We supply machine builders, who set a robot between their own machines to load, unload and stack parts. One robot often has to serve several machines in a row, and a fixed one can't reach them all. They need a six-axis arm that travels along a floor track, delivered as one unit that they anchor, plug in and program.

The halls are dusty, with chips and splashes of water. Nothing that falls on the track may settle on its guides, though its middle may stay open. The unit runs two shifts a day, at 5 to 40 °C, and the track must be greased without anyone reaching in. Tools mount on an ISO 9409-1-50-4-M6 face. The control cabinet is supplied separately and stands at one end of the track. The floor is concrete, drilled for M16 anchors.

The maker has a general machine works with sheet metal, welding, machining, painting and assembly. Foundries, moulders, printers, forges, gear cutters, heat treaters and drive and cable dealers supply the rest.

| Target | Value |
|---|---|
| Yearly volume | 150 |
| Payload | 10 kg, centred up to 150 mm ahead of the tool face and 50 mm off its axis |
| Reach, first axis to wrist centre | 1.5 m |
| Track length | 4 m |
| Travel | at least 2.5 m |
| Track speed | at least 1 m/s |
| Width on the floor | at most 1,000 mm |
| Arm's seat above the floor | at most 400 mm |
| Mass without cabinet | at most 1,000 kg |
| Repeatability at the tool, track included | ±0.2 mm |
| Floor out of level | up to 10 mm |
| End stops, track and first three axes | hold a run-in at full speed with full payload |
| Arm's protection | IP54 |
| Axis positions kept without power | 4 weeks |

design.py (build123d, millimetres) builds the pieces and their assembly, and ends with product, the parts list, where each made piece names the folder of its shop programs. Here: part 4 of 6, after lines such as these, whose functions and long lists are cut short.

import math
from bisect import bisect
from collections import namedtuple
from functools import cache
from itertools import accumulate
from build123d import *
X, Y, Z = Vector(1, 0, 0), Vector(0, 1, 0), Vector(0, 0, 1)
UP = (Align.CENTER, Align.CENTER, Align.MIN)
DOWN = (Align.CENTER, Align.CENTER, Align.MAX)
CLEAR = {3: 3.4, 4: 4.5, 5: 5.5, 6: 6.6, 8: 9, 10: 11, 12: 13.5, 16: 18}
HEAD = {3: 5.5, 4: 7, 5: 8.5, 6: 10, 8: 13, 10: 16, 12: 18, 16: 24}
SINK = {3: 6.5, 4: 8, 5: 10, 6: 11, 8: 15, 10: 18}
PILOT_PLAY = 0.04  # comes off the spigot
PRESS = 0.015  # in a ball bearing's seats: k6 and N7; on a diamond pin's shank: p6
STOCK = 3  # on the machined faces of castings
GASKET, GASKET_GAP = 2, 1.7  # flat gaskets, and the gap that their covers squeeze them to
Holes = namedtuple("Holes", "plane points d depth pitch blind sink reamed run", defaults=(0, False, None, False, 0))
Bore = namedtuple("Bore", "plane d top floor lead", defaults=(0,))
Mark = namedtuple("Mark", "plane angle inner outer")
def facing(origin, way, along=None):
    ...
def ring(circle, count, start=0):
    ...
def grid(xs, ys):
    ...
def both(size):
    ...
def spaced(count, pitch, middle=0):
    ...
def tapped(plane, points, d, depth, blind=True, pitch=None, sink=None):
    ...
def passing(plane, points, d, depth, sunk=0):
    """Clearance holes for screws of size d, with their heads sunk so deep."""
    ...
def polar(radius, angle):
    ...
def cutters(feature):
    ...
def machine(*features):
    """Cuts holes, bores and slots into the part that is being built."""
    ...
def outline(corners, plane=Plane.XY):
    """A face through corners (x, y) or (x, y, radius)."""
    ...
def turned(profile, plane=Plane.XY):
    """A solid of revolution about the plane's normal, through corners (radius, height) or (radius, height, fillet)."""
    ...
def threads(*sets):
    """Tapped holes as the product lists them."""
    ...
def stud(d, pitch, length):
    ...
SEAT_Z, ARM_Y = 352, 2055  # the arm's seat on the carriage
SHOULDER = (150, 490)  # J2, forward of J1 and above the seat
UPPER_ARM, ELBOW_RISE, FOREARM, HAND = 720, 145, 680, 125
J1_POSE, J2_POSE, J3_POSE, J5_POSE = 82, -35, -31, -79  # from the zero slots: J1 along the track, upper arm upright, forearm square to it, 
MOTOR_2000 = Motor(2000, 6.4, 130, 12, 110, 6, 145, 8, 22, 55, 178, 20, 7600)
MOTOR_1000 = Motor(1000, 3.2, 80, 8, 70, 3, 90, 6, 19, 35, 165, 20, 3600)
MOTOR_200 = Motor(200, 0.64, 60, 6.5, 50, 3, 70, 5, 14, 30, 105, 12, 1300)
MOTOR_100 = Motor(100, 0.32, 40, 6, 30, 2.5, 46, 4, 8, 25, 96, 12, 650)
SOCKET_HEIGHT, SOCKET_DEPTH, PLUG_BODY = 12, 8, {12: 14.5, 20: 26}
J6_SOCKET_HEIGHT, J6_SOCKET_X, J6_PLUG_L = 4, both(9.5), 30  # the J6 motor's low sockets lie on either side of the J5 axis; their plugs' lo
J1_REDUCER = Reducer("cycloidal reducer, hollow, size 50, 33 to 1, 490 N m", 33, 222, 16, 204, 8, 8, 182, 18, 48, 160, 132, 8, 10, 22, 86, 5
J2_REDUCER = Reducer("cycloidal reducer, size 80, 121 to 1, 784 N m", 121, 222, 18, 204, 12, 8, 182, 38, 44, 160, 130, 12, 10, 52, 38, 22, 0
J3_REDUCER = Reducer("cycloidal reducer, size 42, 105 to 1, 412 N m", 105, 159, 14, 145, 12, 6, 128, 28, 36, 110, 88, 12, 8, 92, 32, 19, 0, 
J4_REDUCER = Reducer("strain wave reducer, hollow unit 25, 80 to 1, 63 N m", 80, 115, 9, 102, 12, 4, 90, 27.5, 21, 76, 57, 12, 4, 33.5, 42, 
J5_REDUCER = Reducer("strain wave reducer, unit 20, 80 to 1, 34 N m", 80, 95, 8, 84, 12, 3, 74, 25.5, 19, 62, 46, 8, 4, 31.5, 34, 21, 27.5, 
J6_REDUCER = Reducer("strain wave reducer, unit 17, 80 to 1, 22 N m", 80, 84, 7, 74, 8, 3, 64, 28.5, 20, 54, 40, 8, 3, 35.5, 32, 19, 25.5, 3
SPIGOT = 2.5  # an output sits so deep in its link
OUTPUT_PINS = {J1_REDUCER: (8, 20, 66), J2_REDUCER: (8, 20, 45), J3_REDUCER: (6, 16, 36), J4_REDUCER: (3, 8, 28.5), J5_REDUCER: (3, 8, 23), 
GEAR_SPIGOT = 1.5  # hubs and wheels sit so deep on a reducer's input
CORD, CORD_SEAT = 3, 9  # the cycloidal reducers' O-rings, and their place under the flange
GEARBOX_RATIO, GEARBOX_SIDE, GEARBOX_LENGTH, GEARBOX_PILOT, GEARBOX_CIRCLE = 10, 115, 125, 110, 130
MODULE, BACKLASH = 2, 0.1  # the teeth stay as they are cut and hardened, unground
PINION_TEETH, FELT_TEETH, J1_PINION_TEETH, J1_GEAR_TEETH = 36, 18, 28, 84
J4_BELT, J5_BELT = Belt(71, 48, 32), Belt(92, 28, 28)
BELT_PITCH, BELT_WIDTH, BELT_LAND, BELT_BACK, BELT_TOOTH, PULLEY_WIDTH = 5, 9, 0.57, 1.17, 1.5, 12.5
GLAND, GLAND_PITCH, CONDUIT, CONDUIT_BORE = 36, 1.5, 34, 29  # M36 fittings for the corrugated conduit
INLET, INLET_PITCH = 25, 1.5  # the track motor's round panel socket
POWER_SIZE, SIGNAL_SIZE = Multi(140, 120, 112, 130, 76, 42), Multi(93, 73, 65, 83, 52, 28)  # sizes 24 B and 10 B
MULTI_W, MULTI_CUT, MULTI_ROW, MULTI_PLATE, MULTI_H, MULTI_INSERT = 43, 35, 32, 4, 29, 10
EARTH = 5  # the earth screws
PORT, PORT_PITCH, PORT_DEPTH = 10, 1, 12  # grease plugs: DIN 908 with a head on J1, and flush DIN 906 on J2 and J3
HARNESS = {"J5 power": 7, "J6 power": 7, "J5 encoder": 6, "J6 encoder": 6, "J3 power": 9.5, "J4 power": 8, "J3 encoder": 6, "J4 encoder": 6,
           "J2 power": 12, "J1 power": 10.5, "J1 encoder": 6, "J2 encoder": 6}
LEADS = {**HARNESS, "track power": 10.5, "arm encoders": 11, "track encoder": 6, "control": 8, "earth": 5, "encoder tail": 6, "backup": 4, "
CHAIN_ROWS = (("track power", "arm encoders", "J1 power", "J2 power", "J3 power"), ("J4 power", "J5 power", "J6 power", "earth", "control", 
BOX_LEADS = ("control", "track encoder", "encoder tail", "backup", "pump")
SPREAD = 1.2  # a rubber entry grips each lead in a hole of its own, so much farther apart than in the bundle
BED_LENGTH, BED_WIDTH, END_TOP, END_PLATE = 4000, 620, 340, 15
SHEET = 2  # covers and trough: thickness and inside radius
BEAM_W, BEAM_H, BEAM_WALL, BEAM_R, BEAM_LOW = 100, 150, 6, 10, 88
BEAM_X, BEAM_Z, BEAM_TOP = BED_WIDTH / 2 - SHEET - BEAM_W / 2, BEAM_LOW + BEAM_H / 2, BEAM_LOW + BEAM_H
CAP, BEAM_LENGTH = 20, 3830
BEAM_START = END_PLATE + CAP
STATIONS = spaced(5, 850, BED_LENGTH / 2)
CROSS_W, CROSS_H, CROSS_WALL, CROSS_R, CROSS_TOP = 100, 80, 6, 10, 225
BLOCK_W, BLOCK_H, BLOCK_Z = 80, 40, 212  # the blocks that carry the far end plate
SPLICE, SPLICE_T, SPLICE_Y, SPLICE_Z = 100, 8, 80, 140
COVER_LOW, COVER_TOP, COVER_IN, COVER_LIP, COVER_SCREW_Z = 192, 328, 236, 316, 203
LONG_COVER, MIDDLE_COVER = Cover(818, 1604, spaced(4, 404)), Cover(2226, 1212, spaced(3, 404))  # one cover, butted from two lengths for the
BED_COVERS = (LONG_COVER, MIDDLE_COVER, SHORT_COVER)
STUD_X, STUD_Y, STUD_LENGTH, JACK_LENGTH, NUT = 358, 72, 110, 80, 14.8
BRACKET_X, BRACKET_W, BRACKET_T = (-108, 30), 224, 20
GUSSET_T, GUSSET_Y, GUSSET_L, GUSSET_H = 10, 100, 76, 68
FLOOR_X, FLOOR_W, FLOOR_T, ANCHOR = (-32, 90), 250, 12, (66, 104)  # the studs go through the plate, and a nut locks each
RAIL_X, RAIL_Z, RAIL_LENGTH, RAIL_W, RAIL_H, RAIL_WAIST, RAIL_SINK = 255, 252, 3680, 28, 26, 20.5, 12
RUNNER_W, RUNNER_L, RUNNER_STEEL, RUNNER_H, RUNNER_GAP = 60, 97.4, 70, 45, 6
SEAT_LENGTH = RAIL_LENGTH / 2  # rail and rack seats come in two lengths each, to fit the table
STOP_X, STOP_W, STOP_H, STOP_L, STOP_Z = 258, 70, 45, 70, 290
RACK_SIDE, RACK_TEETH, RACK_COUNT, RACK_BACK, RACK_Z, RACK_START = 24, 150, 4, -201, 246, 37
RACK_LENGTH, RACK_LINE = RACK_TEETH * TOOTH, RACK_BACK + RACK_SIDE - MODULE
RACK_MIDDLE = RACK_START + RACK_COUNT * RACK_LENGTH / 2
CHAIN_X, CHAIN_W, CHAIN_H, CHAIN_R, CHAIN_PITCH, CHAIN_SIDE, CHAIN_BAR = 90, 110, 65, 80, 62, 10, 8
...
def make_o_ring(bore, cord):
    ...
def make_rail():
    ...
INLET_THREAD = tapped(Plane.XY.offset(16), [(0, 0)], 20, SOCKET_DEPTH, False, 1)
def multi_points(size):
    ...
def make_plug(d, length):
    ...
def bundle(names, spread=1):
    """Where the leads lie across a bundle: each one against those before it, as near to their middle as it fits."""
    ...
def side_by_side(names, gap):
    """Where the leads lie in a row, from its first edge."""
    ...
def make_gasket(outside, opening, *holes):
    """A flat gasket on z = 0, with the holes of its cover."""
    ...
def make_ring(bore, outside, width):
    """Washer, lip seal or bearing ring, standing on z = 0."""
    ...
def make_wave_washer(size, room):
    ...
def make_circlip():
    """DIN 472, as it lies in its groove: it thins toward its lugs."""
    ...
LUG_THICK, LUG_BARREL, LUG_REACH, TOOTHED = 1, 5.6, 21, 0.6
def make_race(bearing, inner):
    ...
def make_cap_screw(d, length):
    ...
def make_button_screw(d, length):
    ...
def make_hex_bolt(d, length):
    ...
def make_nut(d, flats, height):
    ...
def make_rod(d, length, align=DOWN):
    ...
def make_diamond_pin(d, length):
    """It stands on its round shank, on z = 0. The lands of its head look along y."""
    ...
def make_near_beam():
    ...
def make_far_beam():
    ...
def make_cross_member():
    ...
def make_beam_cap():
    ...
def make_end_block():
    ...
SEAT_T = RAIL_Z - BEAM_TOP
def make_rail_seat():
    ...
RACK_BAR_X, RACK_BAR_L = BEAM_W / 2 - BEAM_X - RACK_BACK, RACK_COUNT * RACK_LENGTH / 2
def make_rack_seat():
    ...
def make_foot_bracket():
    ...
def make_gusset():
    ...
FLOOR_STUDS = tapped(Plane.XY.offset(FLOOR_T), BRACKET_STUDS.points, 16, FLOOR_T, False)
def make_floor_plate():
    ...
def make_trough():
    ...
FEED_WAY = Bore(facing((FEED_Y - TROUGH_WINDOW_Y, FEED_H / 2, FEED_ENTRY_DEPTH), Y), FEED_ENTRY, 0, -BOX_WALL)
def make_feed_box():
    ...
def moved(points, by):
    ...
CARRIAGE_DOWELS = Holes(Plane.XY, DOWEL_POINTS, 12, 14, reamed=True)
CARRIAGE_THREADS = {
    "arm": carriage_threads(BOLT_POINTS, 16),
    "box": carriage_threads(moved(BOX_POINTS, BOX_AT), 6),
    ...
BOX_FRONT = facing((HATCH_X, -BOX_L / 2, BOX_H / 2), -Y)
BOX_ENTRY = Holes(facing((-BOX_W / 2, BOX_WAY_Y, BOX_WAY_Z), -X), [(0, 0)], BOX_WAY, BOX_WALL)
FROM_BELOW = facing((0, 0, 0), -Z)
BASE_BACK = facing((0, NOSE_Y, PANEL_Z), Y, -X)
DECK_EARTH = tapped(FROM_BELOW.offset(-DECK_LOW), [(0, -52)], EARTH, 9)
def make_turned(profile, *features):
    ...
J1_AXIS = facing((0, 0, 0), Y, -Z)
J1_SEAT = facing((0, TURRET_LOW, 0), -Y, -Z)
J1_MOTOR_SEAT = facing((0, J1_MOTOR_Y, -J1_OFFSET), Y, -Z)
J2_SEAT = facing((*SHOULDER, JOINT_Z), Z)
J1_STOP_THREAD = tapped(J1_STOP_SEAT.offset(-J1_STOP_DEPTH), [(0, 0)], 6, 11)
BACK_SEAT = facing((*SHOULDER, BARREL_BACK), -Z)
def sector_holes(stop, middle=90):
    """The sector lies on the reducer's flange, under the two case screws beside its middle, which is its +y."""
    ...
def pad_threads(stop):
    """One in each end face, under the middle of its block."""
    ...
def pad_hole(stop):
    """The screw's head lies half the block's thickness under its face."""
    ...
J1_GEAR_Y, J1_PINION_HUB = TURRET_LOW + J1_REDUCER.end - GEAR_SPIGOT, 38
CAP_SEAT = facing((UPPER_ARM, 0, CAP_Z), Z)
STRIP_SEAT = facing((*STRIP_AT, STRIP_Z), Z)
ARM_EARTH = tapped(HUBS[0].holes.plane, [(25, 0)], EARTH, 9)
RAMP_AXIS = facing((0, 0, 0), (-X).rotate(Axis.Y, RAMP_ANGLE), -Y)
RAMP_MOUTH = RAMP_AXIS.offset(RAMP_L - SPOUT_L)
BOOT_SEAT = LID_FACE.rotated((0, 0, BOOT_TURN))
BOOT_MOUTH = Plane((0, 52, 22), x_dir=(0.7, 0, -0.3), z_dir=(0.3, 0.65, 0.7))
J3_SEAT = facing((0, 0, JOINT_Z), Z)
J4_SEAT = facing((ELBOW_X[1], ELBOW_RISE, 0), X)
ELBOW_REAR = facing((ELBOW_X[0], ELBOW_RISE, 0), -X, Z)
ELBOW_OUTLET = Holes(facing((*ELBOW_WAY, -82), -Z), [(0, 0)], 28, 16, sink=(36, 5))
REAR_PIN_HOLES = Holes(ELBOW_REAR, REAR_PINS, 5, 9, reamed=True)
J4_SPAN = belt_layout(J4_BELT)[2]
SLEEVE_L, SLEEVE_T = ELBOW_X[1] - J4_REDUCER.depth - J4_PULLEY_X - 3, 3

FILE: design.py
SLEEVE_HOLES = passing(Plane.XY.offset(SLEEVE_T), SLEEVE_POINTS, 3, SLEEVE_T)


def make_tube_guard():
    """It stands still round the drive tube, and keeps the leads off it."""
    inner, outer = SLEEVE_D / 2 - SLEEVE_WALL, SLEEVE_D / 2
    return make_turned([(inner, 0), (SLEEVE_FLANGE / 2, 0), (SLEEVE_FLANGE / 2, SLEEVE_T), (outer, SLEEVE_T, 3), (outer, SLEEVE_L), (inner, SLEEVE_L)], SLEEVE_HOLES)


def make_j4_cable_tube():
    return make_ring(J4_TUBE_BORE, J4_TUBE, J4_TUBE_LENGTH)


def make_lead_tube():
    return make_ring(LEAD_TUBE - 2 * J4_TUBE_WALL, LEAD_TUBE, LEAD_TUBE_L)


SLIDE_BORE = Bore(Plane.XY, MOTOR_200.pilot, SLIDE_T, 0)
SLIDE_THREADS = tapped(Plane.XY.offset(SLIDE_T), motor_points(MOTOR_200), MOTOR_200.screw, SLIDE_T, False)


def make_motor_slide():
    with BuildPart() as part:
        with BuildSketch():
            RectangleRounded(SLIDE_L, SLIDE_W, 8)
            with Locations(*SLIDE_POINTS):
                SlotCenterToCenter(SLIDE_PLAY, CLEAR[5], mode=Mode.SUBTRACT)
        extrude(amount=SLIDE_T)
        machine(SLIDE_BORE, SLIDE_THREADS)
    return part.part


# ---------------------------------------------------------------- forearm
FORE_SEAT_X, J5_MOTOR_X = ELBOW_X[1] + J4_REDUCER.face, FOREARM - belt_layout(J5_BELT)[2]
FORE_SEAT = facing((FORE_SEAT_X, 0, 0), -X)
NEAR_CHEEK, FAR_CHEEK = facing((FOREARM, 0, CHEEK_OUT), Z), facing((FOREARM, 0, -CHEEK_OUT), -Z)
J5_SEAT = facing((FOREARM, 0, J5_FACE + J5_REDUCER.face), -Z)
J5_LEDGE = J5_FACE + J5_REDUCER.face - J5_REDUCER.plate - CHEEK_OUT
FORE_RIM = Bore(FORE_SEAT, 170, FORE_SEAT_X - FORE[0][0] + 1, FORE_SEAT_X - FORE_START)
FORE_CLEARING = Bore(FORE_SEAT, J4_REDUCER.body + 6, SPIGOT + STOCK + 1, SPIGOT)
FORE_SPIGOT = Bore(FORE_SEAT, J4_REDUCER.output, SPIGOT, 0, 0.5)
FORE_WAY = Bore(FORE_SEAT, FORE_BORE, 0, -FORE_WEB - STOCK - 1)
FORE_RECESS = Bore(FORE_SEAT, BUSH_FLANGE, 0, -BUSH_PLATE)
FORE_BACK_FACE = Bore(FORE_SEAT, J4_REDUCER.out_circle + 10, -FORE_WEB, -FORE_WEB - STOCK - 1)
FORE_HOLES = passing(FORE_SEAT, output_points(J4_REDUCER), J4_REDUCER.out_screw, FORE_WEB)
J5_POCKET = Bore(NEAR_CHEEK, J5_REDUCER.flange + 1, 0, J5_LEDGE, 0.5)
J5_BORE = Bore(NEAR_CHEEK, J5_REDUCER.body, J5_LEDGE, CHEEK_IN - CHEEK_OUT - 1, 0.5)
J5_THREADS = tapped(NEAR_CHEEK.offset(J5_LEDGE), flange_points(J5_REDUCER), J5_REDUCER.screw, CHEEK_OUT + J5_LEDGE - CHEEK_IN, False)
J5_BEARING_BORE = Bore(FAR_CHEEK, J5_BEARING[1] + BEARING_PLAY, 0, -J5_BEARING_Z - J5_BEARING[2] - J5_FLOAT - CHEEK_OUT, 1)
CIRCLIP_TOP = J5_WAVE_ROOM + CIRCLIP_T - J5_BEARING_Z - CHEEK_OUT
J5_GROOVE = Bore(FAR_CHEEK, CIRCLIP_GROOVE, CIRCLIP_TOP, CIRCLIP_TOP - CIRCLIP_GROOVE_W)
J5_SHOULDER = Bore(FAR_CHEEK, TRUNNION_FLANGE + 0.6, J5_BEARING_BORE.floor, CHEEK_IN - CHEEK_OUT - 1)
J5_SLIDE_THREADS = tapped(Plane.XY.offset(CHEEK_OUT), moved(SLIDE_POINTS, (J5_MOTOR_X, 0)), 5, CHEEK_WALL, False)
COVER_THREADS = [tapped(facing((0, 0, side * CHEEK_OUT), Z * side), COVER_POINTS, 4, CHEEK_WALL + 3) for side in (1, -1)]
FORE_PIN, FORE_MARK = pin_hole(FORE_SEAT, J4_REDUCER), zero_mark(FORE_SEAT.offset(FORE_RIM.floor), 90, J4_REDUCER)
HAND_END = facing((HAND_X, 0, -HAND_Z), -Z)
HAND_BORE = Bore(HAND_END, HAND_HOLE, 0, -24)
HAND_CORE = HAND_BORE._replace(d=HAND_HOLE - 2 * STOCK, top=1)  # as it is cast
GRIP_THREADS = tapped(FAR_CHEEK, moved(GRIP_POINTS, (GRIP_X - FOREARM, 0)), 4, 10)
CHEEK_PIN = Holes(FAR_CHEEK, [(ZERO_PIN_X, 0)], ZERO_PIN, CHEEK_OUT - CHEEK_IN, reamed=True)


@cache
def forearm_form():
    return body(FORE, end=FORE_TIP)


def between_cheeks(half):
    return Solid.make_box(1000, 300, 2 * half, Plane((0, -150, -half)))


def hand_boss():
    return turned([(0, -22), (HAND_BOSS / 2 + 1.5, -22), (HAND_BOSS / 2, 0, 2), (0, 0)], HAND_END)


@cache
def forearm_skin():
    return (forearm_form() & between_cheeks(CHEEK_OUT + STOCK)) + hand_boss()


@cache
def forearm_room():
    """The hollow of the forearm, the cup over the J4 reducer, the gap of the fork, the hand hole, and the openings in the cheeks."""
    start, end, out = FORE_SEAT_X + FORE_WEB + STOCK, FORK_ROOT - BULKHEAD, CHEEK_OUT + STOCK + 1
    cup, neck = J4_REDUCER.flange / 2 + 3, FORE_BORE / 2 - STOCK
    with BuildPart() as part:
        add(body(FORE[:-1], FORE_WALL))
        with Locations(((start + end) / 2, 0, 0)):
            Box(end - start, 300, 2 * (CHEEK_OUT - CHEEK_WALL), mode=Mode.INTERSECT)
        with Locations((HAND_X, 0, HAND_PAD - HAND_Z)):
            Box(HAND_X, 2 * HAND_BOSS, HAND_PAD, align=(Align.MAX, Align.CENTER, Align.MAX), mode=Mode.SUBTRACT)
        add(turned([(0, FORE_RIM.top), (cup, FORE_RIM.top), (cup, SPIGOT + STOCK, 3), (neck, SPIGOT + STOCK), (neck, -30), (0, -30)], FORE_SEAT))
        extrude(outline([(FORK_ROOT, -CHEEK_IN, 8), (FORE[-1][0] + 2, -CHEEK_IN), (FORE[-1][0] + 2, CHEEK_IN), (FORK_ROOT, CHEEK_IN, 8)], Plane.XZ), 82, both=True)
        with Locations(facing((end, 0, 0), X)):  # the key for the J4 screws goes through here
            Cylinder(KEY_WAY / 2, 4 * BULKHEAD)
        add(list(cutters(HAND_CORE)))
        with Locations((FOREARM, 0, 0)):
            Cylinder(J5_BORE.d / 2 - STOCK, out, align=UP)
            Cylinder(TRUNNION_FLANGE / 2 - STOCK, out, align=DOWN)
        with BuildSketch(Pos(J5_MOTOR_X, 0) * Plane.XY.location):
            RectangleRounded(MOTOR_200.flange + 10, MOTOR_200.flange + 5, 5)
        extrude(amount=out)
        with BuildSketch(Pos(J5_MOTOR_X - J5_WINDOW / 2, 0) * Plane.XY.location):
            RectangleRounded(MOTOR_200.flange + 10 + J5_WINDOW, MOTOR_200.flange + 5, 5)
        extrude(amount=-out)
    return part.part


def make_forearm():
    with BuildPart() as part:
        add(forearm_form())
        add(between_cheeks(CHEEK_OUT), mode=Mode.INTERSECT)
        add(hand_boss())
        add(forearm_room(), mode=Mode.SUBTRACT)
        machine(FORE_RIM, FORE_CLEARING, FORE_SPIGOT, FORE_WAY, FORE_RECESS, FORE_BACK_FACE, FORE_HOLES, J5_POCKET, J5_BORE, J5_THREADS, J5_BEARING_BORE, J5_GROOVE, J5_SHOULDER, J5_SLIDE_THREADS, *COVER_THREADS,
                FORE_PIN, FORE_MARK, HAND_BORE, GRIP_THREADS, CHEEK_PIN)
    return part.part


# The bush's flange is shut in between the forearm and the J4 reducer's output, which is its z = 0.
BUSH_IN, BUSH_OUT, BUSH_RIM = (J4_TUBE + BUSH_PLAY) / 2, (FORE_BORE - BUSH_PLAY / 2) / 2, (BUSH_FLANGE - BUSH_PLAY) / 2
BELL_MOUTH = [(J4_TUBE_BORE / 2 + 5 + x, BUSH_L - 5 + y) for x, y in (polar(5, a) for a in range(90, 181, 15))]  # its lip covers the tube's end, and turns with the leads
BUSH_PROFILE = [(BUSH_IN + 2, BUSH_PLAY / 2), (BUSH_RIM, BUSH_PLAY / 2), (BUSH_RIM, BUSH_PLATE), (BUSH_OUT, BUSH_PLATE), (BUSH_OUT, BUSH_L - 1), (BUSH_OUT - 1, BUSH_L), *BELL_MOUTH,
                (J4_TUBE_BORE / 2, FORE_WEB), (BUSH_IN, FORE_WEB), (BUSH_IN, 4)]


def make_tube_bush():
    return make_turned(BUSH_PROFILE)


SIDE_HOLES = passing(Plane.XY.offset(CHEEK_OUT + 6), COVER_POINTS, 4, 6)


def screw_wells():
    """The tapered wells in which the forearm cover's screws sit."""
    return [Solid.make_cone(SINK[4] / 2, SINK[4] / 2 + 0.8, 44, SIDE_HOLES.plane.shift_origin(SIDE_HOLES.plane.from_local_coords(point))) for point in COVER_POINTS]


@cache
def forearm_cover_room():
    with BuildPart() as part:
        add(body(FORE, SHELL, end=FORE_TIP))
        with Locations(*[(x, y, CHEEK_OUT - 2) for x, y in COVER_POINTS]):
            Cone(6, 7, 50, align=UP, mode=Mode.SUBTRACT)
    return part.part


def make_forearm_cover():
    with BuildPart() as part:
        add(forearm_form())
        split(bisect_by=Plane.XY.offset(CHEEK_OUT))
        add(forearm_cover_room(), mode=Mode.SUBTRACT)
        add(screw_wells(), mode=Mode.SUBTRACT)
        machine(SIDE_HOLES)
    return part.part

def make_forearm_gasket():
    """A band under the cover's rim, with ears under its screws."""
    rim = COVER_RIM + [(x, -y) for x, y in COVER_RIM[-2:0:-1]]
    with BuildSketch() as outside:
        with BuildLine():
            for k in range(-1, len(rim) - 1, 2):
                ThreePointArc(rim[k], rim[k + 1], rim[k + 2])
        make_face()
    with BuildSketch() as opening:
        add(outside.sketch)
        offset(amount=-COVER_BAND)
        split(bisect_by=Plane.YZ.offset(COVER_POINTS[0][0] + COVER_BAND + 1))
        with Locations(*[(x, y + math.copysign(12, y)) for x, y in COVER_POINTS[1:]]):
            SlotCenterToCenter(24, 14, rotation=90, mode=Mode.SUBTRACT)
    return make_gasket(outside.sketch, opening.sketch, SIDE_HOLES)


# ---------------------------------------------------------------- wrist
J6_AXIS = facing((0, 0, 0), X)
J6_FLANGE_SEAT, J6_MOTOR_SEAT, WRIST_END = J6_AXIS.offset(J6_SEAT), facing((J6_MOTOR_X, 0, 0), -X), facing((WRIST_TAIL, 0, 0), -X)
WRIST_NEAR, WRIST_FAR = facing((0, 0, WRIST_HALF), Z), facing((0, 0, -WRIST_HALF), -Z)
WRIST_WEB = 10
WRIST_FACES = [Bore(plane, 2 * WRIST_R[2] + 4, STOCK + 1, 0) for plane in (WRIST_NEAR, WRIST_FAR, J6_FLANGE_SEAT, WRIST_END)]
WRIST_SPIGOT = Bore(WRIST_NEAR, J5_REDUCER.output, 0, J5_FACE - WRIST_HALF, 0.5)
WRIST_HOLES = passing(Plane.XY.offset(J5_FACE), output_points(J5_REDUCER), J5_REDUCER.out_screw, WRIST_WEB)
WRIST_MOUTH = Bore(WRIST_FAR, TRUNNION_PILOT, 0, WRIST_WEB - J5_FACE - WRIST_HALF, 0.5)
WRIST_PIN = pin_hole(Plane.XY.offset(J5_FACE), J5_REDUCER)
WRIST_ZERO = Holes(WRIST_FAR, [(ZERO_PIN_X, 0)], ZERO_PIN, 11, sink=(8, 5), reamed=True)
WRIST_THREADS = tapped(WRIST_FAR, TRUNNION_POINTS, 4, 9)
J6_BORE = Bore(J6_FLANGE_SEAT, J6_REDUCER.body, 0, -J6_REDUCER.depth - 1, 0.5)
J6_THREADS = tapped(J6_FLANGE_SEAT, flange_points(J6_REDUCER), J6_REDUCER.screw, 10)
J6_WALL_FACES = (Bore(J6_MOTOR_SEAT, 2 * WRIST_ROOM - 2, STOCK, 0), Bore(J6_AXIS.offset(J6_MOTOR_X + J6_WALL), 2 * WRIST_ROOM - 2, STOCK, 0))
J6_MOTOR_BORE = Bore(J6_WALL_FACES[1].plane, MOTOR_100.pilot, 0, -J6_WALL)
J6_MOTOR_HOLES = passing(J6_WALL_FACES[1].plane, motor_points(MOTOR_100), MOTOR_100.screw, J6_WALL)
TAIL_THREADS = tapped(WRIST_END, TAIL_POINTS, 3, 8)
J6_SET_Z = 3.5  # the hub's set screw, behind the reducer's input
J6_PORT = tapped(facing((J6_SEAT - J6_REDUCER.end - J6_SET_Z, WRIST_R[2], 0), Y), [(0, 0)], 6, WRIST_R[2] - WRIST_ROOM + 1, False)  # the key reaches it through here


@cache
def wrist_skin():
    tail, waist, nose = WRIST_R
    half = WRIST_HALF + STOCK
    with BuildPart() as part:
        add(turned([(0, WRIST_TAIL - STOCK), (tail, WRIST_TAIL - STOCK), (waist, 34, 60), (nose, 62, 60), (nose, J6_SEAT + STOCK), (0, J6_SEAT + STOCK)], J6_AXIS))
        add(turned([(0, -half), (WRIST_BOSS, -half), (WRIST_BOSS + 1.5, 0), (WRIST_BOSS, half), (0, half)]))
    return part.part


@cache
def wrist_room():
    r, neck, low, high = WRIST_ROOM, MOTOR_100.pilot / 2 - 2, J6_MOTOR_X - 2, J6_MOTOR_X + J6_WALL + 2
    with BuildPart() as part:
        add(turned([(0, WRIST_TAIL - STOCK - 1), (r, WRIST_TAIL - STOCK - 1), (r, low), (neck, low), (neck, high), (r, high), (r, J6_SEAT + STOCK + 1), (0, J6_SEAT + STOCK + 1)], J6_AXIS))
        Cylinder(TRUNNION_PILOT / 2 - STOCK, WRIST_HALF + STOCK + 1, align=DOWN)
    return part.part


def make_wrist():
    with BuildPart() as part:
        add(wrist_skin())
        add(wrist_room(), mode=Mode.SUBTRACT)
        machine(*WRIST_FACES, WRIST_SPIGOT, WRIST_HOLES, WRIST_MOUTH, WRIST_THREADS, J6_BORE, J6_THREADS, *J6_WALL_FACES, J6_MOTOR_BORE, J6_MOTOR_HOLES, TAIL_THREADS, J6_PORT, WRIST_PIN, WRIST_ZERO)
    return part.part


# The trunnion stands on the wrist's far face, which is its z = 0.
JOURNAL_R, JOURNAL_END = (J5_BEARING[0] + PRESS) / 2, -J5_BEARING_Z - WRIST_HALF + 1
JOURNAL_START, TRUNNION_PLATE, TRUNNION_R = JOURNAL_END - 1 - J5_BEARING[2], 9, (TRUNNION_PILOT - PILOT_PLAY) / 2
TRUNNION_PROFILE = [(TRUNNION_BORE / 2, -2), (TRUNNION_BORE / 2 + 2, -4), (TRUNNION_R - 0.5, -4), (TRUNNION_R, -3.5), (TRUNNION_R, 0), (TRUNNION_FLANGE / 2, 0), (TRUNNION_FLANGE / 2, TRUNNION_PLATE), (JOURNAL_R + 3, TRUNNION_PLATE),
                    (JOURNAL_R + 3, JOURNAL_START), (JOURNAL_R, JOURNAL_START), (JOURNAL_R, JOURNAL_END - 1), (JOURNAL_R - 0.5, JOURNAL_END),
                    (TRUNNION_BORE / 2 + 2, JOURNAL_END), (TRUNNION_BORE / 2, JOURNAL_END - 2)]
TRUNNION_HOLES = passing(Plane.XY.offset(TRUNNION_PLATE), TRUNNION_POINTS, 4, TRUNNION_PLATE, 4.5)
PULLER_SLOTS = Holes(Plane.XY.offset(JOURNAL_END), grid(both(JOURNAL_R - 1), [0]), PULLER_W, JOURNAL_END - JOURNAL_START + PULLER_ROOM, run=12)


def make_trunnion():
    return make_turned(TRUNNION_PROFILE, TRUNNION_HOLES, PULLER_SLOTS)


TAIL_HOLES = passing(Plane.XY.offset(TAIL_H), TAIL_POINTS, 3, TAIL_H, TAIL_H - 4)


def make_tail_cap():
    return make_turned([(WRIST_ROOM - 2, 0), (WRIST_R[0], 0), (WRIST_R[0], TAIL_H, 8), (0, TAIL_H), (0, TAIL_H - SHELL), (WRIST_ROOM - 2, TAIL_H - SHELL, 4)], TAIL_HOLES)


# The J6 hub lies behind the reducer's input end, which is its z = 0.
J6_HUB_PROFILE = [(J6_REDUCER.hub / 2, -GEAR_SPIGOT), (J6_HUB_D / 2, -GEAR_SPIGOT), (J6_HUB_D / 2, J6_HUB_L - GEAR_SPIGOT), (MOTOR_100.shaft / 2 + 0.5, J6_HUB_L - GEAR_SPIGOT),
                  (MOTOR_100.shaft / 2, J6_HUB_L - GEAR_SPIGOT - 0.5), (MOTOR_100.shaft / 2, 0), (J6_REDUCER.hub / 2, 0)]
J6_HUB_HOLES = passing(Plane.XY.offset(J6_HUB_L - GEAR_SPIGOT), ring(J6_REDUCER.in_circle, 6), J6_REDUCER.in_screw, J6_HUB_L, 3.5)
J6_HUB_SET = tapped(facing((0, J6_HUB_D / 2, J6_SET_Z), Y), [(0, 0)], 3, J6_HUB_D / 2 - 2, False)


def make_j6_hub():
    with BuildPart() as part:
        add(turned(J6_HUB_PROFILE))
        cut_keyed_bore(MOTOR_100.shaft, 0, J6_HUB_L)
        machine(J6_HUB_HOLES, J6_HUB_SET)
    return part.part


# The nose cap lies on the J6 reducer's flange.
NOSE_CAP_H, NOSE_IN, NOSE_SKIRT = 14, J6_REDUCER.body / 2 + 0.5, J6_REDUCER.flange / 2 + 0.2
NOSE_PROFILE = [(NOSE_IN, 0), (NOSE_SKIRT, 0), (NOSE_SKIRT, 0.5 - J6_REDUCER.plate), (WRIST_R[2], 0.5 - J6_REDUCER.plate), (WRIST_R[2], 2), (NOSE_IN + 3, NOSE_CAP_H), (NOSE_IN, NOSE_CAP_H)]
NOSE_HOLES = passing(Plane.XY.offset(NOSE_CAP_H), flange_points(J6_REDUCER), J6_REDUCER.screw, NOSE_CAP_H, NOSE_CAP_H - 4)
NOSE_MARK = Mark(Plane.XY.offset(NOSE_CAP_H), 0, NOSE_IN - 6, WRIST_R[2])  # at the zero of J6 it lines up with the pin hole of the tool flange


def make_nose_cap():
    return make_turned(NOSE_PROFILE, NOSE_HOLES, NOSE_MARK)


FLANGE_T = HAND - J6_SEAT - J6_REDUCER.face
FLANGE_FACE = Plane.XY.offset(FLANGE_T)
FLANGE_PROFILE = [(0, 0), (J6_REDUCER.output / 2, 0), (J6_REDUCER.output / 2, -SPIGOT), (FLANGE_D / 2, -SPIGOT), (FLANGE_D / 2, FLANGE_T - 1), (FLANGE_D / 2 - 1, FLANGE_T),
                  (FLANGE_RECESS / 2 + 0.3, FLANGE_T), (FLANGE_RECESS / 2, FLANGE_T - 0.3), (FLANGE_RECESS / 2, FLANGE_T - 6), (0, FLANGE_T - 6)]
FLANGE_HOLES = Holes(FLANGE_FACE, output_points(J6_REDUCER), CLEAR[3], FLANGE_T, sink=(6, 9))
FLANGE_THREADS = tapped(FLANGE_FACE, ring(FLANGE_CIRCLE, 4, 45), 6, 9)
FLANGE_PIN = Holes(FLANGE_FACE, [(FLANGE_CIRCLE / 2, 0)], 6, 8, reamed=True)
FLANGE_DOWEL = pin_hole(FLANGE_FACE, J6_REDUCER)._replace(depth=FLANGE_T)


def make_tool_flange():
    return make_turned(FLANGE_PROFILE, FLANGE_HOLES, FLANGE_THREADS, FLANGE_PIN, FLANGE_DOWEL)


# ---------------------------------------------------------------- where everything stands
def place(origin, way, along=None):
    return facing(origin, way, along).location


FLIP = Rot(180, 0, 0)
FLOOR = Location()
ON_GASKET, IN_GAP = Pos(0, 0, GASKET_GAP), Pos(0, 0, (GASKET_GAP - GASKET) / 2)  # a cover over its seat, and the gasket between them
SIDES = [Pos(0, BED_LENGTH / 2) * Rot(0, 0, turn) for turn in (0, 180)]  # the near and the far half of the bed
FEET = [side * Pos(STUD_X, y - BED_LENGTH / 2) for side in SIDES for y in STATIONS]
BEAMS = [Pos(x, BEAM_START, BEAM_Z) for x in (BEAM_X, -BEAM_X)]
RAILS = [side * Pos(RAIL_X, 0, RAIL_Z) for side in SIDES]
RACK_SEAT = Pos(RACK_BACK, RACK_MIDDLE, RACK_Z)
RACKS = [RACK_SEAT * Pos(0, y) for y in spaced(RACK_COUNT, RACK_LENGTH)]
GUARDS = [rack * Pos(0, 0, RACK_SIDE) for rack in RACKS]
NEAR_END, FAR_END = place((0, END_PLATE, 0), -Y), place((0, BED_LENGTH, 0), -Y)
STOPS = [place((x, y, STOP_Z), way, Z.cross(way)) for y, way in ((END_PLATE, Y), (BED_LENGTH - END_PLATE, -Y)) for x in both(STOP_X)]
SPLICE_PLACE = place((BEAM_X + BEAM_W / 2, SPLICE_Y, SPLICE_Z), X)
COVERS = {c.length: [place((side * BED_WIDTH / 2, c.middle, COVER_LOW), -X * side, Z) for side in (1, -1)] for c in BED_COVERS}
JOINT_STRIPS = [Pos(side * (BED_WIDTH / 2 + COVER_IN) / 2, MIDDLE_COVER.middle + end, COVER_TOP - 2 * SHEET) for side in (1, -1) for end in both(MIDDLE_COVER.length / 2)]
FLAGS = [place((BEAM_X - BEAM_W / 2, y, FLAG_TOP - FLAG_H), -X, Z) for y in FLAGS_Y]
FEED_BOX, CHAIN = place((BEAM_X - BEAM_W / 2, FEED_Y, FEED_Z), -X, -Y), Pos(CHAIN_X, 0, CHAIN_Z)
FEED_RIM = FEED_BOX * Pos(0, 0, FEED_DEPTH)
FEED, FEED_TOP = FEED_RIM * ON_GASKET, FEED_BOX * FEED_WAY.plane.location
LOOP = CHAIN * Pos(0, CHAIN_BEND, CHAIN_R + CHAIN_H / 2)

CARRIAGE = Pos(0, ARM_Y, SEAT_Z)
RUNNERS = [Pos(side * RAIL_X, ARM_Y + y, RAIL_Z) * Rot(0, 0, 90 - 90 * side) for side in (1, -1) for y in RISERS_Y]
RISERS = [runner * Pos(0, 0, RUNNER_H) for runner in RUNNERS]
OUTER_ENDS = list(zip(RISERS, (-1, 1, 1, -1)))
STRIKERS = [riser * place((0, end * (RISER_L + STRIKER_T) / 2 + STRIKER_T / 2, 0), -Y) for riser, end in OUTER_ENDS]
GEARBOX = CARRIAGE * Pos(*PINION_AT, -CARRIAGE_T)
DRIVE, PUSH = GEARBOX * Pos(0, 0, -DRIVE_T), GEARBOX * Pos(PUSH_X, 0, CARRIAGE_T)
TRACK_MOTOR = GEARBOX * Pos(0, 0, GEARBOX_LENGTH) * FLIP
PINION = GEARBOX * Pos(0, 0, PINION_Z - CARRIAGE_LOW)
FELT = CARRIAGE * Pos(*FELT_AT, -CARRIAGE_T)
PUMP, DIVIDER, TERMINALS, BOX_SEAT = (CARRIAGE * Pos(*at) for at in (PUMP_AT, DIVIDER_AT, TERMINAL_AT, BOX_AT))
BOX = BOX_SEAT * ON_GASKET
BOX_RIM, HATCH_SEAT, BOX_SIDE = BOX * Pos(0, 0, BOX_H), BOX * BOX_FRONT.location, BOX * BOX_ENTRY.plane.location
BOX_LID, BOX_HATCH = BOX_RIM * ON_GASKET, HATCH_SEAT * ON_GASKET
HOOD = BOX_LID * Pos(HOOD_X, 0, LID_T)
STAND = CARRIAGE * Pos(CHAIN_X, STAND_Y)
CHAIN_TIP = STAND * Pos(0, 0, STAND_H)
PANEL_SEAT = CARRIAGE * BASE_BACK.location
PANEL = PANEL_SEAT * ON_GASKET
HOLDER = PANEL * place((*HOLDER_AT, 0), -Z, -Y)
BOARD, CELLS = PANEL * Pos(*BOARD_AT, PANEL_T - STANDOFF) * FLIP, PANEL * Pos(*CELLS_AT, PANEL_T)
CELLS_ENTRY = CELLS * Pos(*CELLS_WAY_AT)
FEED_PLACES = [FEED * Pos(*point, FEED_T) for point in FEED_SOCKETS]
PANEL_PLACES = [PANEL * Pos(*point, PANEL_T) * Rot(0, 0, 90) for point in PANEL_SOCKETS]
J1_TUBE_PLACE = CARRIAGE * Pos(0, 0, DECK_LOW)

TURRET = CARRIAGE * Rot(0, 0, J1_POSE - 90) * Plane.XZ.location
UPPER = TURRET * Pos(*SHOULDER) * Rot(0, 0, 90 - J2_POSE)
ELBOW_LINK = UPPER * Pos(UPPER_ARM, 0) * Rot(0, 0, J3_POSE - 90)
FORE_LINK = ELBOW_LINK * Pos(0, ELBOW_RISE)
WRIST = FORE_LINK * Pos(FOREARM, 0) * Rot(0, 0, J5_POSE)

J1_UNIT, J2_UNIT, J3_UNIT = TURRET * J1_SEAT.location, TURRET * J2_SEAT.location, ELBOW_LINK * J3_SEAT.location
J4_UNIT, J5_UNIT, J6_UNIT = ELBOW_LINK * J4_SEAT.location, FORE_LINK * J5_SEAT.location, WRIST * J6_FLANGE_SEAT.location
CENTRE_GEAR = TURRET * J1_AXIS.offset(J1_GEAR_Y).location
STOP_PIN = TURRET * J1_STOP_THREAD.plane.location
J1_MOTOR = TURRET * J1_MOTOR_SEAT.location * FLIP
J1_PINION_PLACE = CENTRE_GEAR * Pos(J1_OFFSET, 0, -0.5) * Rot(0, 0, 180 / J1_PINION_TEETH)
BACK_RIM = TURRET * BACK_SEAT.location
BACK = BACK_RIM * ON_GASKET
J2_MOTOR, J3_MOTOR = TURRET * Pos(*SHOULDER, J2_MOTOR_Z), ELBOW_LINK * Pos(0, 0, J3_MOTOR_Z)
ARM_SEATS = UPPER * Pos(0, 0, DROP_Z), UPPER * CAP_SEAT.location, UPPER * STRIP_SEAT.location
DROP, CAP_PLACE, STRIP = (seat * ON_GASKET for seat in ARM_SEATS)
BOOT_PLACE, RAMP = CAP_PLACE * BOOT_SEAT.location, DROP * Pos(RAMP_X, 0, LID)
J2_STOP, J3_STOP = (frame * Pos(0, 0, stop.unit.plate) * Rot(0, 0, stop.angle - 90) for frame, stop in ((J2_UNIT, J2_SECTOR), (J3_UNIT, J3_SECTOR)))
REAR = ELBOW_LINK * ELBOW_REAR.location
SLEEVE_PLACE = J4_UNIT * SLEEVE_THREADS.plane.location
J4_BELT_PLACE = ELBOW_LINK * place((J4_PULLEY_X - PULLEY_WIDTH / 2, ELBOW_RISE, 0), X, -Y)
J4_SLIDE = REAR * Pos(0, -J4_SPAN, REAR_T) * Rot(0, 0, 90)
J4_MOTOR = J4_SLIDE * Pos(0, 0, SLIDE_T) * FLIP
J4_PULLEYS = [J4_BELT_PLACE * pulley for pulley in pulley_places(J4_BELT)]
J4_INPUT = J4_PULLEYS[0] * Pos(0, 0, ELBOW_X[1] - J4_PULLEY_X + PULLEY_WIDTH / 2)
QUILL_PLACE, J4_TUBE_END = J4_INPUT * Pos(0, 0, -J4_REDUCER.end) * FLIP, REAR * Pos(0, 0, REAR_T + J4_TUBE_PROUD)
J5_BELT_Z = J5_FACE + J5_REDUCER.face + J5_REDUCER.end - GEAR_SPIGOT + PULLEY_WIDTH / 2
J5_BELT_PLACE, J5_MOTOR = FORE_LINK * place((FOREARM, 0, J5_BELT_Z), Z, -X), FORE_LINK * Pos(J5_MOTOR_X, 0, CHEEK_OUT)
J5_PULLEYS = [J5_BELT_PLACE * pulley for pulley in pulley_places(J5_BELT)]
SIDE_COVERS = [side * ON_GASKET for side in (FORE_LINK, FORE_LINK * FLIP)]
GRIP = FORE_LINK * Pos(GRIP_X, 0, -CHEEK_OUT) * FLIP
TRUNNION, TAIL = WRIST * WRIST_FAR.location, WRIST * WRIST_END.location
J6_MOTOR, J6_INPUT = WRIST * J6_AXIS.offset(J6_MOTOR_X).location, J6_UNIT * Rot(0, 0, 90)
J6_INSERT, J6_LANES = TRUNNION * Pos(0, 0, JOURNAL_END), {name: (x, 0) for name, x in zip(WRIST_LOOP_R, J6_SOCKET_X)}
J6_HUB = J6_INPUT * Pos(0, 0, -J6_REDUCER.end) * FLIP
J2_TIP, J3_TIP = J2_MOTOR_Z + MOTOR_2000.reach - JOINT_Z, J3_MOTOR_Z + MOTOR_1000.reach - JOINT_Z  # the shafts' ends in their reducers
NOSE, FLANGE = J6_UNIT * Pos(0, 0, J6_REDUCER.plate), J6_UNIT * Pos(0, 0, J6_REDUCER.face)
OUTPUTS = {J1_REDUCER: CARRIAGE * Pos(0, 0, TURRET_LOW) * FROM_BELOW.location, J2_REDUCER: UPPER * Pos(0, 0, JOINT_Z), J3_REDUCER: UPPER * Pos(UPPER_ARM, 0, JOINT_Z),
           J4_REDUCER: J4_UNIT, J5_REDUCER: WRIST * Pos(0, 0, J5_FACE + J5_REDUCER.face) * FLIP, J6_REDUCER: J6_UNIT}


def at(frame, *point):
    return (frame * Pos(*point)).position


def way(frame, direction=Z):
    return at(frame, *direction) - frame.position


def on(frames, holes, lift=0):
    """The places of the screws that sit in a set of holes, in one or several copies of a piece."""
    sunk = holes.sink[1] if holes.sink else 0
    return [frame * holes.plane.location * Pos(x, y, lift - sunk) for frame in (frames if isinstance(frames, (list, tuple)) else [frames]) for x, y in holes.points]


def diamond_place(round_pin, spot):
    """The second of two pins, turned so that its lands stand across the line to the first."""
    return place(spot.position, way(spot), round_pin.position - spot.position)


def over(frame, points, height):
    return [frame * Pos(x, y, height) for x, y in points]


def under(frame, points, depth):
    return [spot * FLIP for spot in over(frame, points, -depth)]


# ---------------------------------------------------------------- the way of the arm's harness
Station = namedtuple("Station", "body at heading lanes across", defaults=(None, None))  # lanes: where each lead lies across the bundle there; across: the direction of a flat bundle's width


def via(body_name, frame, *rows, lanes=None, across=None):
    """Stations of a route in a link's own frame, each row a place and a heading."""
    return [Station(body_name, at(frame, *row[:3]), way(frame, Vector(row[3:])).normalized(), lanes, across and way(frame, across)) for row in rows]


def framed(route):
    """A plane across the route at each of its stations, carried along without twist."""
    planes, before, across = [], route[0].heading, X
    for station in route:
        across -= (before + station.heading) * (across.dot(station.heading) / (1 + before.dot(station.heading)))
        if station.across:
            across = station.heading.cross(station.across).cross(station.heading)
        planes.append(Plane(station.at, x_dir=across, z_dir=station.heading))
        before = station.heading
    return planes


NAMES = list(HARNESS)
ALL_LANES, ARM_LANES, ELBOW_LANES, WRIST_LANES, OUTLET_LANES = (bundle(names) for names in (NAMES, NAMES[:9], NAMES[:8], NAMES[:4], NAMES[4:8]))
FLAT_LANES = {name: (x - middle, y) for names, middle, y in (([n for n in NAMES[:8] if "power" in n], 16, 3), ([n for n in NAMES[:8] if "encoder" in n], 12, -5)) for name, x in side_by_side(names, 0.2).items()}
CLAMP_LANES, INSERT_LANES, GROMMET_LANES = (bundle(names, SPREAD) for names in (NAMES, NAMES[:8], NAMES[4:8]))
FEED_LANES, BOX_LANES = bundle(sorted(sum(CHAIN_ROWS, ()), key=LEADS.get, reverse=True), SPREAD), bundle(BOX_LEADS, 1.1 * SPREAD)
LOWER_CONDUIT = [*via("turret", TURRET, (*DUCT_AT, DUCT_Z + 6, 0, 0, 1), (-48, 289, 286, 0.72, -0.6, 0.3), (72, 270, 290, 0.9, 0.4, -0.15), lanes=ARM_LANES),
                 *via("upper arm", RAMP * RAMP_MOUTH.location, (0, 0, SPOUT_L, 0, 0, -1), (0, 0, 0, 0, 0, -1), lanes=ARM_LANES)]
UPPER_CONDUIT = [*via("upper arm", BOOT_PLACE * BOOT_MOUTH.location, (0, 0, 0, 0, 0, 1), (0, 0, SPOUT_L, 0, 0, 1), lanes=ELBOW_LANES),
                 *via("elbow", ELBOW_LINK, (-173, 92, 239, -0.67, 0.56, -0.49), (-253, 126, 153, -0.66, 0.18, -0.73), (-279, 189, 54, 0.33, 0.63, -0.71), (-187, 233, -4, 1, 0, -0.13),
                      (DOME_BOSS_X - 18, DOME_BOSS_Y, 0, 1, 0, 0), (DOME_BOSS_X - 4, DOME_BOSS_Y, 0, 1, 0, 0), lanes=ELBOW_LANES)]

THROUGH_J1 = [*via("carriage", HOLDER, (CLAMP_X, 0, HOLDER_LEGS[1] - 8, 0, 0, 1), (CLAMP_X, 0, HOLDER_LEGS[1], 0, 0, 1), lanes=CLAMP_LANES),
              *via("carriage", CARRIAGE, (4, -15, 40, 0, -1, 0), (0, -74, 100, 0, 0, 1), (0, -37, 156, 0, 0.8, 0.6), (0, 0, DECK_LOW + 4, 0, 0, 1), lanes=ALL_LANES),
              *via("turret", TURRET, (0, DRUM_TOP + 3, 0, 0, 1, 0), lanes=ALL_LANES)]
TO_SHOULDER = [*THROUGH_J1, *via("turret", TURRET, (-42, 400, -22, -0.9, 0, -0.4), (-98, 378, -2, -0.55, -0.4, 0.75), (*DUCT_AT, 72, 0, 0, 1), lanes=ARM_LANES), *LOWER_CONDUIT,
               *via("upper arm", RAMP * RAMP_AXIS.location, (0, 0, -16, 0, 0, -1), lanes=ARM_LANES)]
TO_ELBOW = [*TO_SHOULDER, *via("upper arm", UPPER, (165, 0, 167, 1, 0, 0), (400, 8, 168, 1, 0, 0), lanes=ELBOW_LANES),
            *via("upper arm", UPPER, (UPPER_ARM - 125, 0, 158, 1, 0, 0), (UPPER_ARM - 60, 0, 159, 1, 0, 0), (UPPER_ARM - 11, 13, 161, 0.87, 0.45, 0.17), lanes=FLAT_LANES, across=Y),
            *via("upper arm", BOOT_PLACE, (-6, 35, 0, 0.3, 0.6, 0.75), lanes=ELBOW_LANES), *UPPER_CONDUIT,
            *via("elbow", ELBOW_LINK, (DOME_BOSS_X + DOME_DEPTH, DOME_BOSS_Y, 0, 1, 0, 0), lanes=INSERT_LANES)]
OUT_OF_ELBOW = [*TO_ELBOW, *via("elbow", ELBOW_LINK, (6, 192, 30, 0.55, -0.7, 0.45), (14, 136, 48, -0.15, -0.95, -0.2), (-22, 103, 8, -0.5, -0.15, -0.85), lanes=OUTLET_LANES),
                *via("elbow", ELBOW_LINK * ELBOW_OUTLET.plane.location, (0, 0, -14, 0, 0, 1), (0, 0, -ELBOW_OUTLET.sink[1], 0, 0, 1), lanes=GROMMET_LANES)]
TO_WRIST = [*TO_ELBOW, *via("elbow", ELBOW_LINK, (0, 196, -26, 0.45, -0.75, -0.5), (-8, 146, -50, -0.65, -0.72, -0.2), lanes=WRIST_LANES),
            *via("elbow", REAR, (*REAR_WAY, REAR_T - LEAD_TUBE_L, 0, 0, 1), (*REAR_WAY, REAR_T + 10, 0, 0, 1), (REAR_WAY[0] / 2, REAR_WAY[1] / 2, REAR_T + 37, 0.97, 0.25, 0), lanes=WRIST_LANES),
            *via("elbow", J4_TUBE_END, (0, 0, END_BUSH_LIP, 0, 0, -1), (0, 0, -J4_TUBE_LENGTH - 6, 0, 0, -1), lanes=WRIST_LANES),
            *via("forearm", FORE_LINK, (370, 0, -4, 1, 0, -0.05), lanes=WRIST_LANES)]

# ---------------------------------------------------------------- the list of pieces
GREY, ORANGE, BLACK = "#c8c9cb paint", "#d95f27 paint", "black paint"
STEEL, THIN_STEEL, LIGHT_ALLOY = "mild steel S235", "steel DC01", "aluminium 6061-T6"
PIECES, PLACES, BODIES = {}, {}, {"frame": []}


def fit(name, body_name, entry, shape, places):
    """Enters a piece in the list, and gives its copies."""
    places = places if isinstance(places, list) else [places]
    first = len(PLACES.setdefault(name, []))
    PIECES[name] = entry if "bought" in entry else {"folder": name.lower().replace(" ", "_"), **entry}
    PLACES[name] += places
    BODIES.setdefault(body_name, []).extend(f"{name}-{first + k + 1}" for k in range(len(places)))
    return [shape.moved(spot) for spot in places]


def made(material, finish, *holes):
    return {"material": material, "finish": finish, **({"threads": threads(*holes)} if holes else {})}


def unit(name, grams, finish="bright steel", material="alloy steel", tapped_holes=None):
    return {"bought": name, "grams": grams, "finish": finish, "material": material, **({"threads": tapped_holes} if tapped_holes else {})}


def cap_screw(d, length):
    return {"bought": f"ISO4762 M{d}x{length}", "finish": "blackened steel"}, make_cap_screw(d, length)


def button_screw(d, length, finish="blackened steel"):
    return {"bought": f"ISO7380 M{d}x{length}", "finish": finish}, make_button_screw(d, length)


def hex_bolt(d, length, finish="blackened steel"):
    return {"bought": f"ISO4017 M{d}x{length}", "finish": finish}, make_hex_bolt(d, length)


def set_screw(d, length):
    return {"bought": f"ISO4026 M{d}x{length}", "finish": "blackened steel"}, make_rod(d, length)


def washer(d, bore, outside, thickness):
    return {"bought": f"ISO7089 M{d}", "finish": "zinc steel"}, make_ring(bore, outside, thickness)


def motor_name(motor):
    return f"AC servo motor {motor.watts} W 220 V, {motor.torque} N m at 3000 rpm, {5000 if motor.flange > 60 else 6000} rpm at most, flange {motor.flange}, with 24 V brake, absolute encoder, thermal protector and shaft seal"


def stator(motor):
    holes = threads(motor_sockets(motor)) + threads(SMALL_FLANGE) * (motor is MOTOR_100)
    return unit(motor_name(motor), round(0.82 * motor.grams), BLACK, "aluminium", holes), make_motor(motor)


def rotor(motor):
    return unit(motor_name(motor), round(0.18 * motor.grams), tapped_holes=threads(shaft_thread(motor)) if motor.shaft > 14 else None), make_rotor(motor)


def plug(d, length=None):
    return unit(f"keyed servo plug M{d}{' with a long sleeve' * bool(length)}, {'630 V 40 A' if d > 12 else '250 V 12 A'} for power or 60 V 2 A for an encoder", 60 if d > 12 else 36 if length else 18, "nickel", "zinc", stud(d, 1, SOCKET_DEPTH - 1)), make_plug(d, length or 1.2 * d)


def reducer_case(reducer):
    return unit(reducer.name, reducer.grams[0], "grey steel", tapped_holes=threads(SLEEVE_THREADS) if reducer is J4_REDUCER else None), make_reducer_case(reducer)


def reducer_output(reducer):
    return unit(reducer.name, reducer.grams[1], tapped_holes=threads(output_threads(reducer))), make_reducer_output(reducer)


def reducer_input(reducer, tip=None):
    return unit(reducer.name, reducer.grams[2], tapped_holes=threads(input_threads(reducer)) if reducer.in_circle else None), make_reducer_input(reducer, tip)


def dowel(d, length):
    return {"bought": f"ISO2338 {d}x{length}"}, make_rod(d, length, UP)


def diamond_pin(d, length):
    return unit(f"diamond locating pin {d} x {length}, hardened steel, shank p6, head {d - PILOT_PLAY:g}", round(0.005 * d * d * length, 1), material="bearing steel"), make_diamond_pin(d, length)


def output_pin(reducer):
    d, length, x = OUTPUT_PINS[reducer]
    return *diamond_pin(d, length), OUTPUTS[reducer] * Pos(x, 0, reducer.face - length / 2)


def circlip():
    return {**unit(f"bore circlip DIN 472 {J5_BEARING[1]} x {CIRCLIP_T}, groove {CIRCLIP_GROOVE} x {CIRCLIP_GROOVE_W}", 24.4, "blackened steel", "spring steel"), "flexible": True}, make_circlip()


def rubber(name, grams):
    return unit(name, grams, "black rubber", "rubber NBR")


def o_ring(bore, cord=CORD):
    return {"bought": f"ORING {bore}x{cord}", "material": "rubber NBR"}, make_o_ring(bore, cord)


def in_recess(frame, recess):
    return frame * recess.plane.offset(recess.floor / 2).location


def belt(size):
    return {**unit(f"timing belt HTD 5M, {BELT_WIDTH} wide, {size.teeth * BELT_PITCH} long", 12, "black rubber", "rubber"), "flexible": True}, make_belt(size)


def pulley(teeth, bore, hub=0, screws=None, flanged=True):
    return unit(f"timing pulley HTD 5M, {teeth} teeth, {'with' if flanged else 'without'} flanges, finished to order with bore {bore}{' and keyway' * (screws is not PULLEY_HOLES)}", 2 * teeth, "aluminium", "aluminium", threads(PULLEY_SET) if hub else threads(screws) if screws.pitch else None), make_pulley(teeth, bore, hub, screws, flanged)


def race(name, size, inner):
    return unit(f"sealed ball bearing {name}, {size[0]} x {size[1]} x {size[2]}", round(size[1] * size[2] / 12), material="bearing steel"), make_race(size, inner)


def wave_washer(size, room, grams):
    return {**unit("wave washer {} x {} x {}".format(*size), grams, material="spring steel"), "flexible": True}, make_wave_washer(size, room)


def flange_screws(frame, reducer, stop=None):
    """Those that lie on the flange; two of J2 and of J3 go through the stop."""
    taken = sector_holes(stop, stop.angle).points if stop else []
    return over(frame, [point for point in flange_points(reducer) if all(math.dist(point, other) > 1 for other in taken)], reducer.plate)


def stop_pads(frame, stop):
    return [frame * thread.plane.location for thread in pad_threads(stop)]


def stop_dowels(frame, stop):
    d, length = stop.pin
    entry = unit(f"hardened dowel pin {d} m6 x {length}, steel, ISO 8734", round(0.0062 * d * d * length, 1), material="bearing steel")
    return entry, make_rod(d, length, UP), over(frame, sector_pins(stop).points, -stop.unit.plate)


def pad_screws(frame, stop):
    return *cap_screw(*stop.pad_screw), on(stop_pads(frame, stop), pad_hole(stop))


def socket_screws(frames):
    return [spot for frame, size in zip(frames, (POWER_SIZE, SIGNAL_SIZE)) for spot in over(frame, multi_points(size), MULTI_PLATE)]


def motor_screws(frame, motor):
    return under(frame, motor_points(motor), motor.plate)


GUIDE = f"profile rail 30, {RAIL_LENGTH} long, with two ball blocks, 38.7 kN"
PLANETARY = f"planetary gearbox, frame {GEARBOX_SIDE}, {GEARBOX_RATIO} to 1, 3 arcmin, 230 N m"
CABLE_CHAIN = f"cable chain, {CHAIN_W - 2 * CHAIN_SIDE} x {CHAIN_H - 2 * CHAIN_BAR} inside, radius {CHAIN_R}, with pivoting end brackets and strain relief combs"
FELT_UNIT = f"felt lubricating gear, module {MODULE}, {FELT_TEETH} teeth, on its hollow axle"
INLET_UNIT = unit("keyed panel socket M25, 630 V 40 A", 70, "nickel", "zinc", stud(INLET, INLET_PITCH, 10) + threads(INLET_THREAD))
POWER_UNIT = "modular heavy-duty connector 24 B, 9 poles 690 V 40 A, 16 poles 400 V 16 A, 12 poles 10 A and earth, with its seal and latched hood"
SIGNAL_UNIT = "heavy-duty connector 10 B, 42 poles 250 V 10 A and earth, with its seal and latched hood"
EARTH_LUG = unit(f"crimp ring terminal M{EARTH}, 2.5 to 6 mm2", 2, "tin", "copper")
EPDM = made("rubber EPDM", "black rubber")
HOSE_CLIP = unit("worm-drive hose clip DIN3017 32-50, 9 wide", 18, "blackened steel", "stainless steel")
P_CLIP = {**unit(f"nylon P-clip {P_CLIP_NYLON_D} mm, {P_CLIP_NYLON_W} wide, M4, black", 0.55, "black plastic", "pa6"), "flexible": True}
GREASE_PLUG = unit("screw plug DIN908 M10x1 with its sealing ring", 8, "zinc steel", "steel", stud(PORT, PORT_PITCH, 8))
FLUSH_PLUG = unit("taper screw plug DIN906 M10x1, steel, hexagon socket 5", 3.9, ORANGE, "steel", stud(PORT, PORT_PITCH, 8))
GLAND_UNIT = unit(f"conduit fitting M{GLAND}, straight", 30, "black plastic", "PA6", stud(GLAND, GLAND_PITCH, 10))
LUGS = [FEED_BOX, under(FEED, [FEED_EARTH_AT], 0)[0] * Rot(0, 0, 180), *(spot * Rot(0, 0, turn) for spot, turn in zip(on(CARRIAGE, CARRIAGE_THREADS["earth"]), (90, -90))),
        on(CARRIAGE, DECK_EARTH)[0] * Rot(0, 0, -90), *on(UPPER, ARM_EARTH)]
BASE_PIN, BASE_PIN_PLACES = (CARRIAGE_DOWELS.d, 28), on(CARRIAGE, CARRIAGE_DOWELS, 0.6 - CARRIAGE_DOWELS.depth)
REAR_PIN, REAR_PIN_PLACES = (REAR_PIN_HOLES.d, 16), on(ELBOW_LINK, REAR_PIN_HOLES, -8)
ON_LUG, ON_WASHER = Pos(0, 0, LUG_THICK), Pos(0, 0, LUG_THICK + TOOTHED)
EARTH_WASHER = unit(f"toothed lock washer DIN6797 A M{EARTH}", 0.2, "zinc steel", "spring steel")
J1_CASE, J2_CASE, J3_CASE, J6_CASE = J1_MOTOR, *(motor * Rot(0, 0, -90) for motor in (J2_MOTOR, J3_MOTOR, J6_MOTOR))

if __name__ == "__main__":
    assembly = Compound(children=[
        # the welded bed
        *fit("Near beam", "frame", made(STEEL, GREY), make_near_beam(), BEAMS[0]),  # Near beam
        *fit("Far beam", "frame", made(STEEL, GREY), make_far_beam(), BEAMS[1]),  # Far beam
        *fit("Cross member", "frame", made(STEEL, GREY), make_cross_member(), [Pos(0, y, CROSS_TOP - CROSS_H / 2) for y in STATIONS]),  # Cross member
        *fit("Beam cap", "frame", made(STEEL, GREY), make_beam_cap(), [beam * place((0, y, 0), -Y) for beam in BEAMS for y in (0, BEAM_LENGTH + CAP)]),  # Beam cap
        *fit("End block", "frame", made(STEEL, GREY), make_end_block(), [place((x, BEAM_START + BEAM_LENGTH + CAP, BLOCK_Z), Y) for x in (BEAM_X, -BEAM_X)]),  # End block
        *fit("Rail seat", "frame", made(STEEL, GREY), make_rail_seat(), [rail * Pos(0, y, -SEAT_T) for rail in RAILS for y in spaced(2, SEAT_LENGTH)]),  # Rail seat
        *fit("Rack seat", "frame", made(STEEL, GREY), make_rack_seat(), [RACK_SEAT * Pos(0, y) for y in spaced(2, RACK_BAR_L)]),  # Rack seat
        *fit("Foot bracket", "frame", made(STEEL, GREY), make_foot_bracket(), [foot * Pos(0, 0, BEAM_LOW - BRACKET_T) for foot in FEET]),  # Foot bracket
        *fit("Gusset", "frame", made(STEEL, GREY), make_gusset(), [foot * place((BEAM_X + BEAM_W / 2 - STUD_X, y + GUSSET_T / 2, BEAM_LOW), -Y) for foot in FEET for y in both(GUSSET_Y)]),  # Gusset
        *fit("Trough", "frame", made(THIN_STEEL, GREY), make_trough(), [place((CHAIN_X - TROUGH_W / 2, y, CROSS_TOP + TROUGH_FAR), X, -Z) for y in spaced(2, TROUGH_LENGTH, BED_LENGTH / 2)]),  # Trough
        *fit("Feed box", "frame", made(STEEL, GREY), make_feed_box(), FEED_BOX),  # Feed box
        # levelling feet
        *fit("Floor plate", "frame", made(STEEL, GREY, FLOOR_STUDS), make_floor_plate(), FEET),  # Floor plate
        *fit("Stud", "frame", {"bought": f"ROD M16x{STUD_LENGTH}", "finish": "zinc steel"}, make_rod(16, STUD_LENGTH), on(FEET, FLOOR_STUDS, STUD_LENGTH + 0.5 - FLOOR_T)),  # Stud
        *fit("Lock nut", "frame", NUT_M16 := {"bought": "ISO4032 M16", "finish": "blackened steel"}, nut := make_nut(16, HEAD[16], NUT), on(FEET, FLOOR_STUDS)),  # Lock nut
        *fit("Levelling nut", "frame", NUT_M16, nut, [spot * FLIP for spot in on(FEET, FLOOR_STUDS, BEAM_LOW - BRACKET_T - FLOOR_T)]),  # Levelling nut
        *fit("Clamp nut", "frame", NUT_M16, nut, on(FEET, FLOOR_STUDS, BEAM_LOW - FLOOR_T)),  # Clamp nut
        *fit("Jack screw", "frame", *hex_bolt(16, JACK_LENGTH, "zinc steel"), [foot * Pos(0, 0, FLOOR_T + JACK_LENGTH) for foot in FEET]),  # Jack screw
        # guides, rack, stops and covers
        *fit("Rail", "frame", unit(GUIDE, 16000, "ground steel", "bearing steel"), make_rail(), RAILS),  # Rail
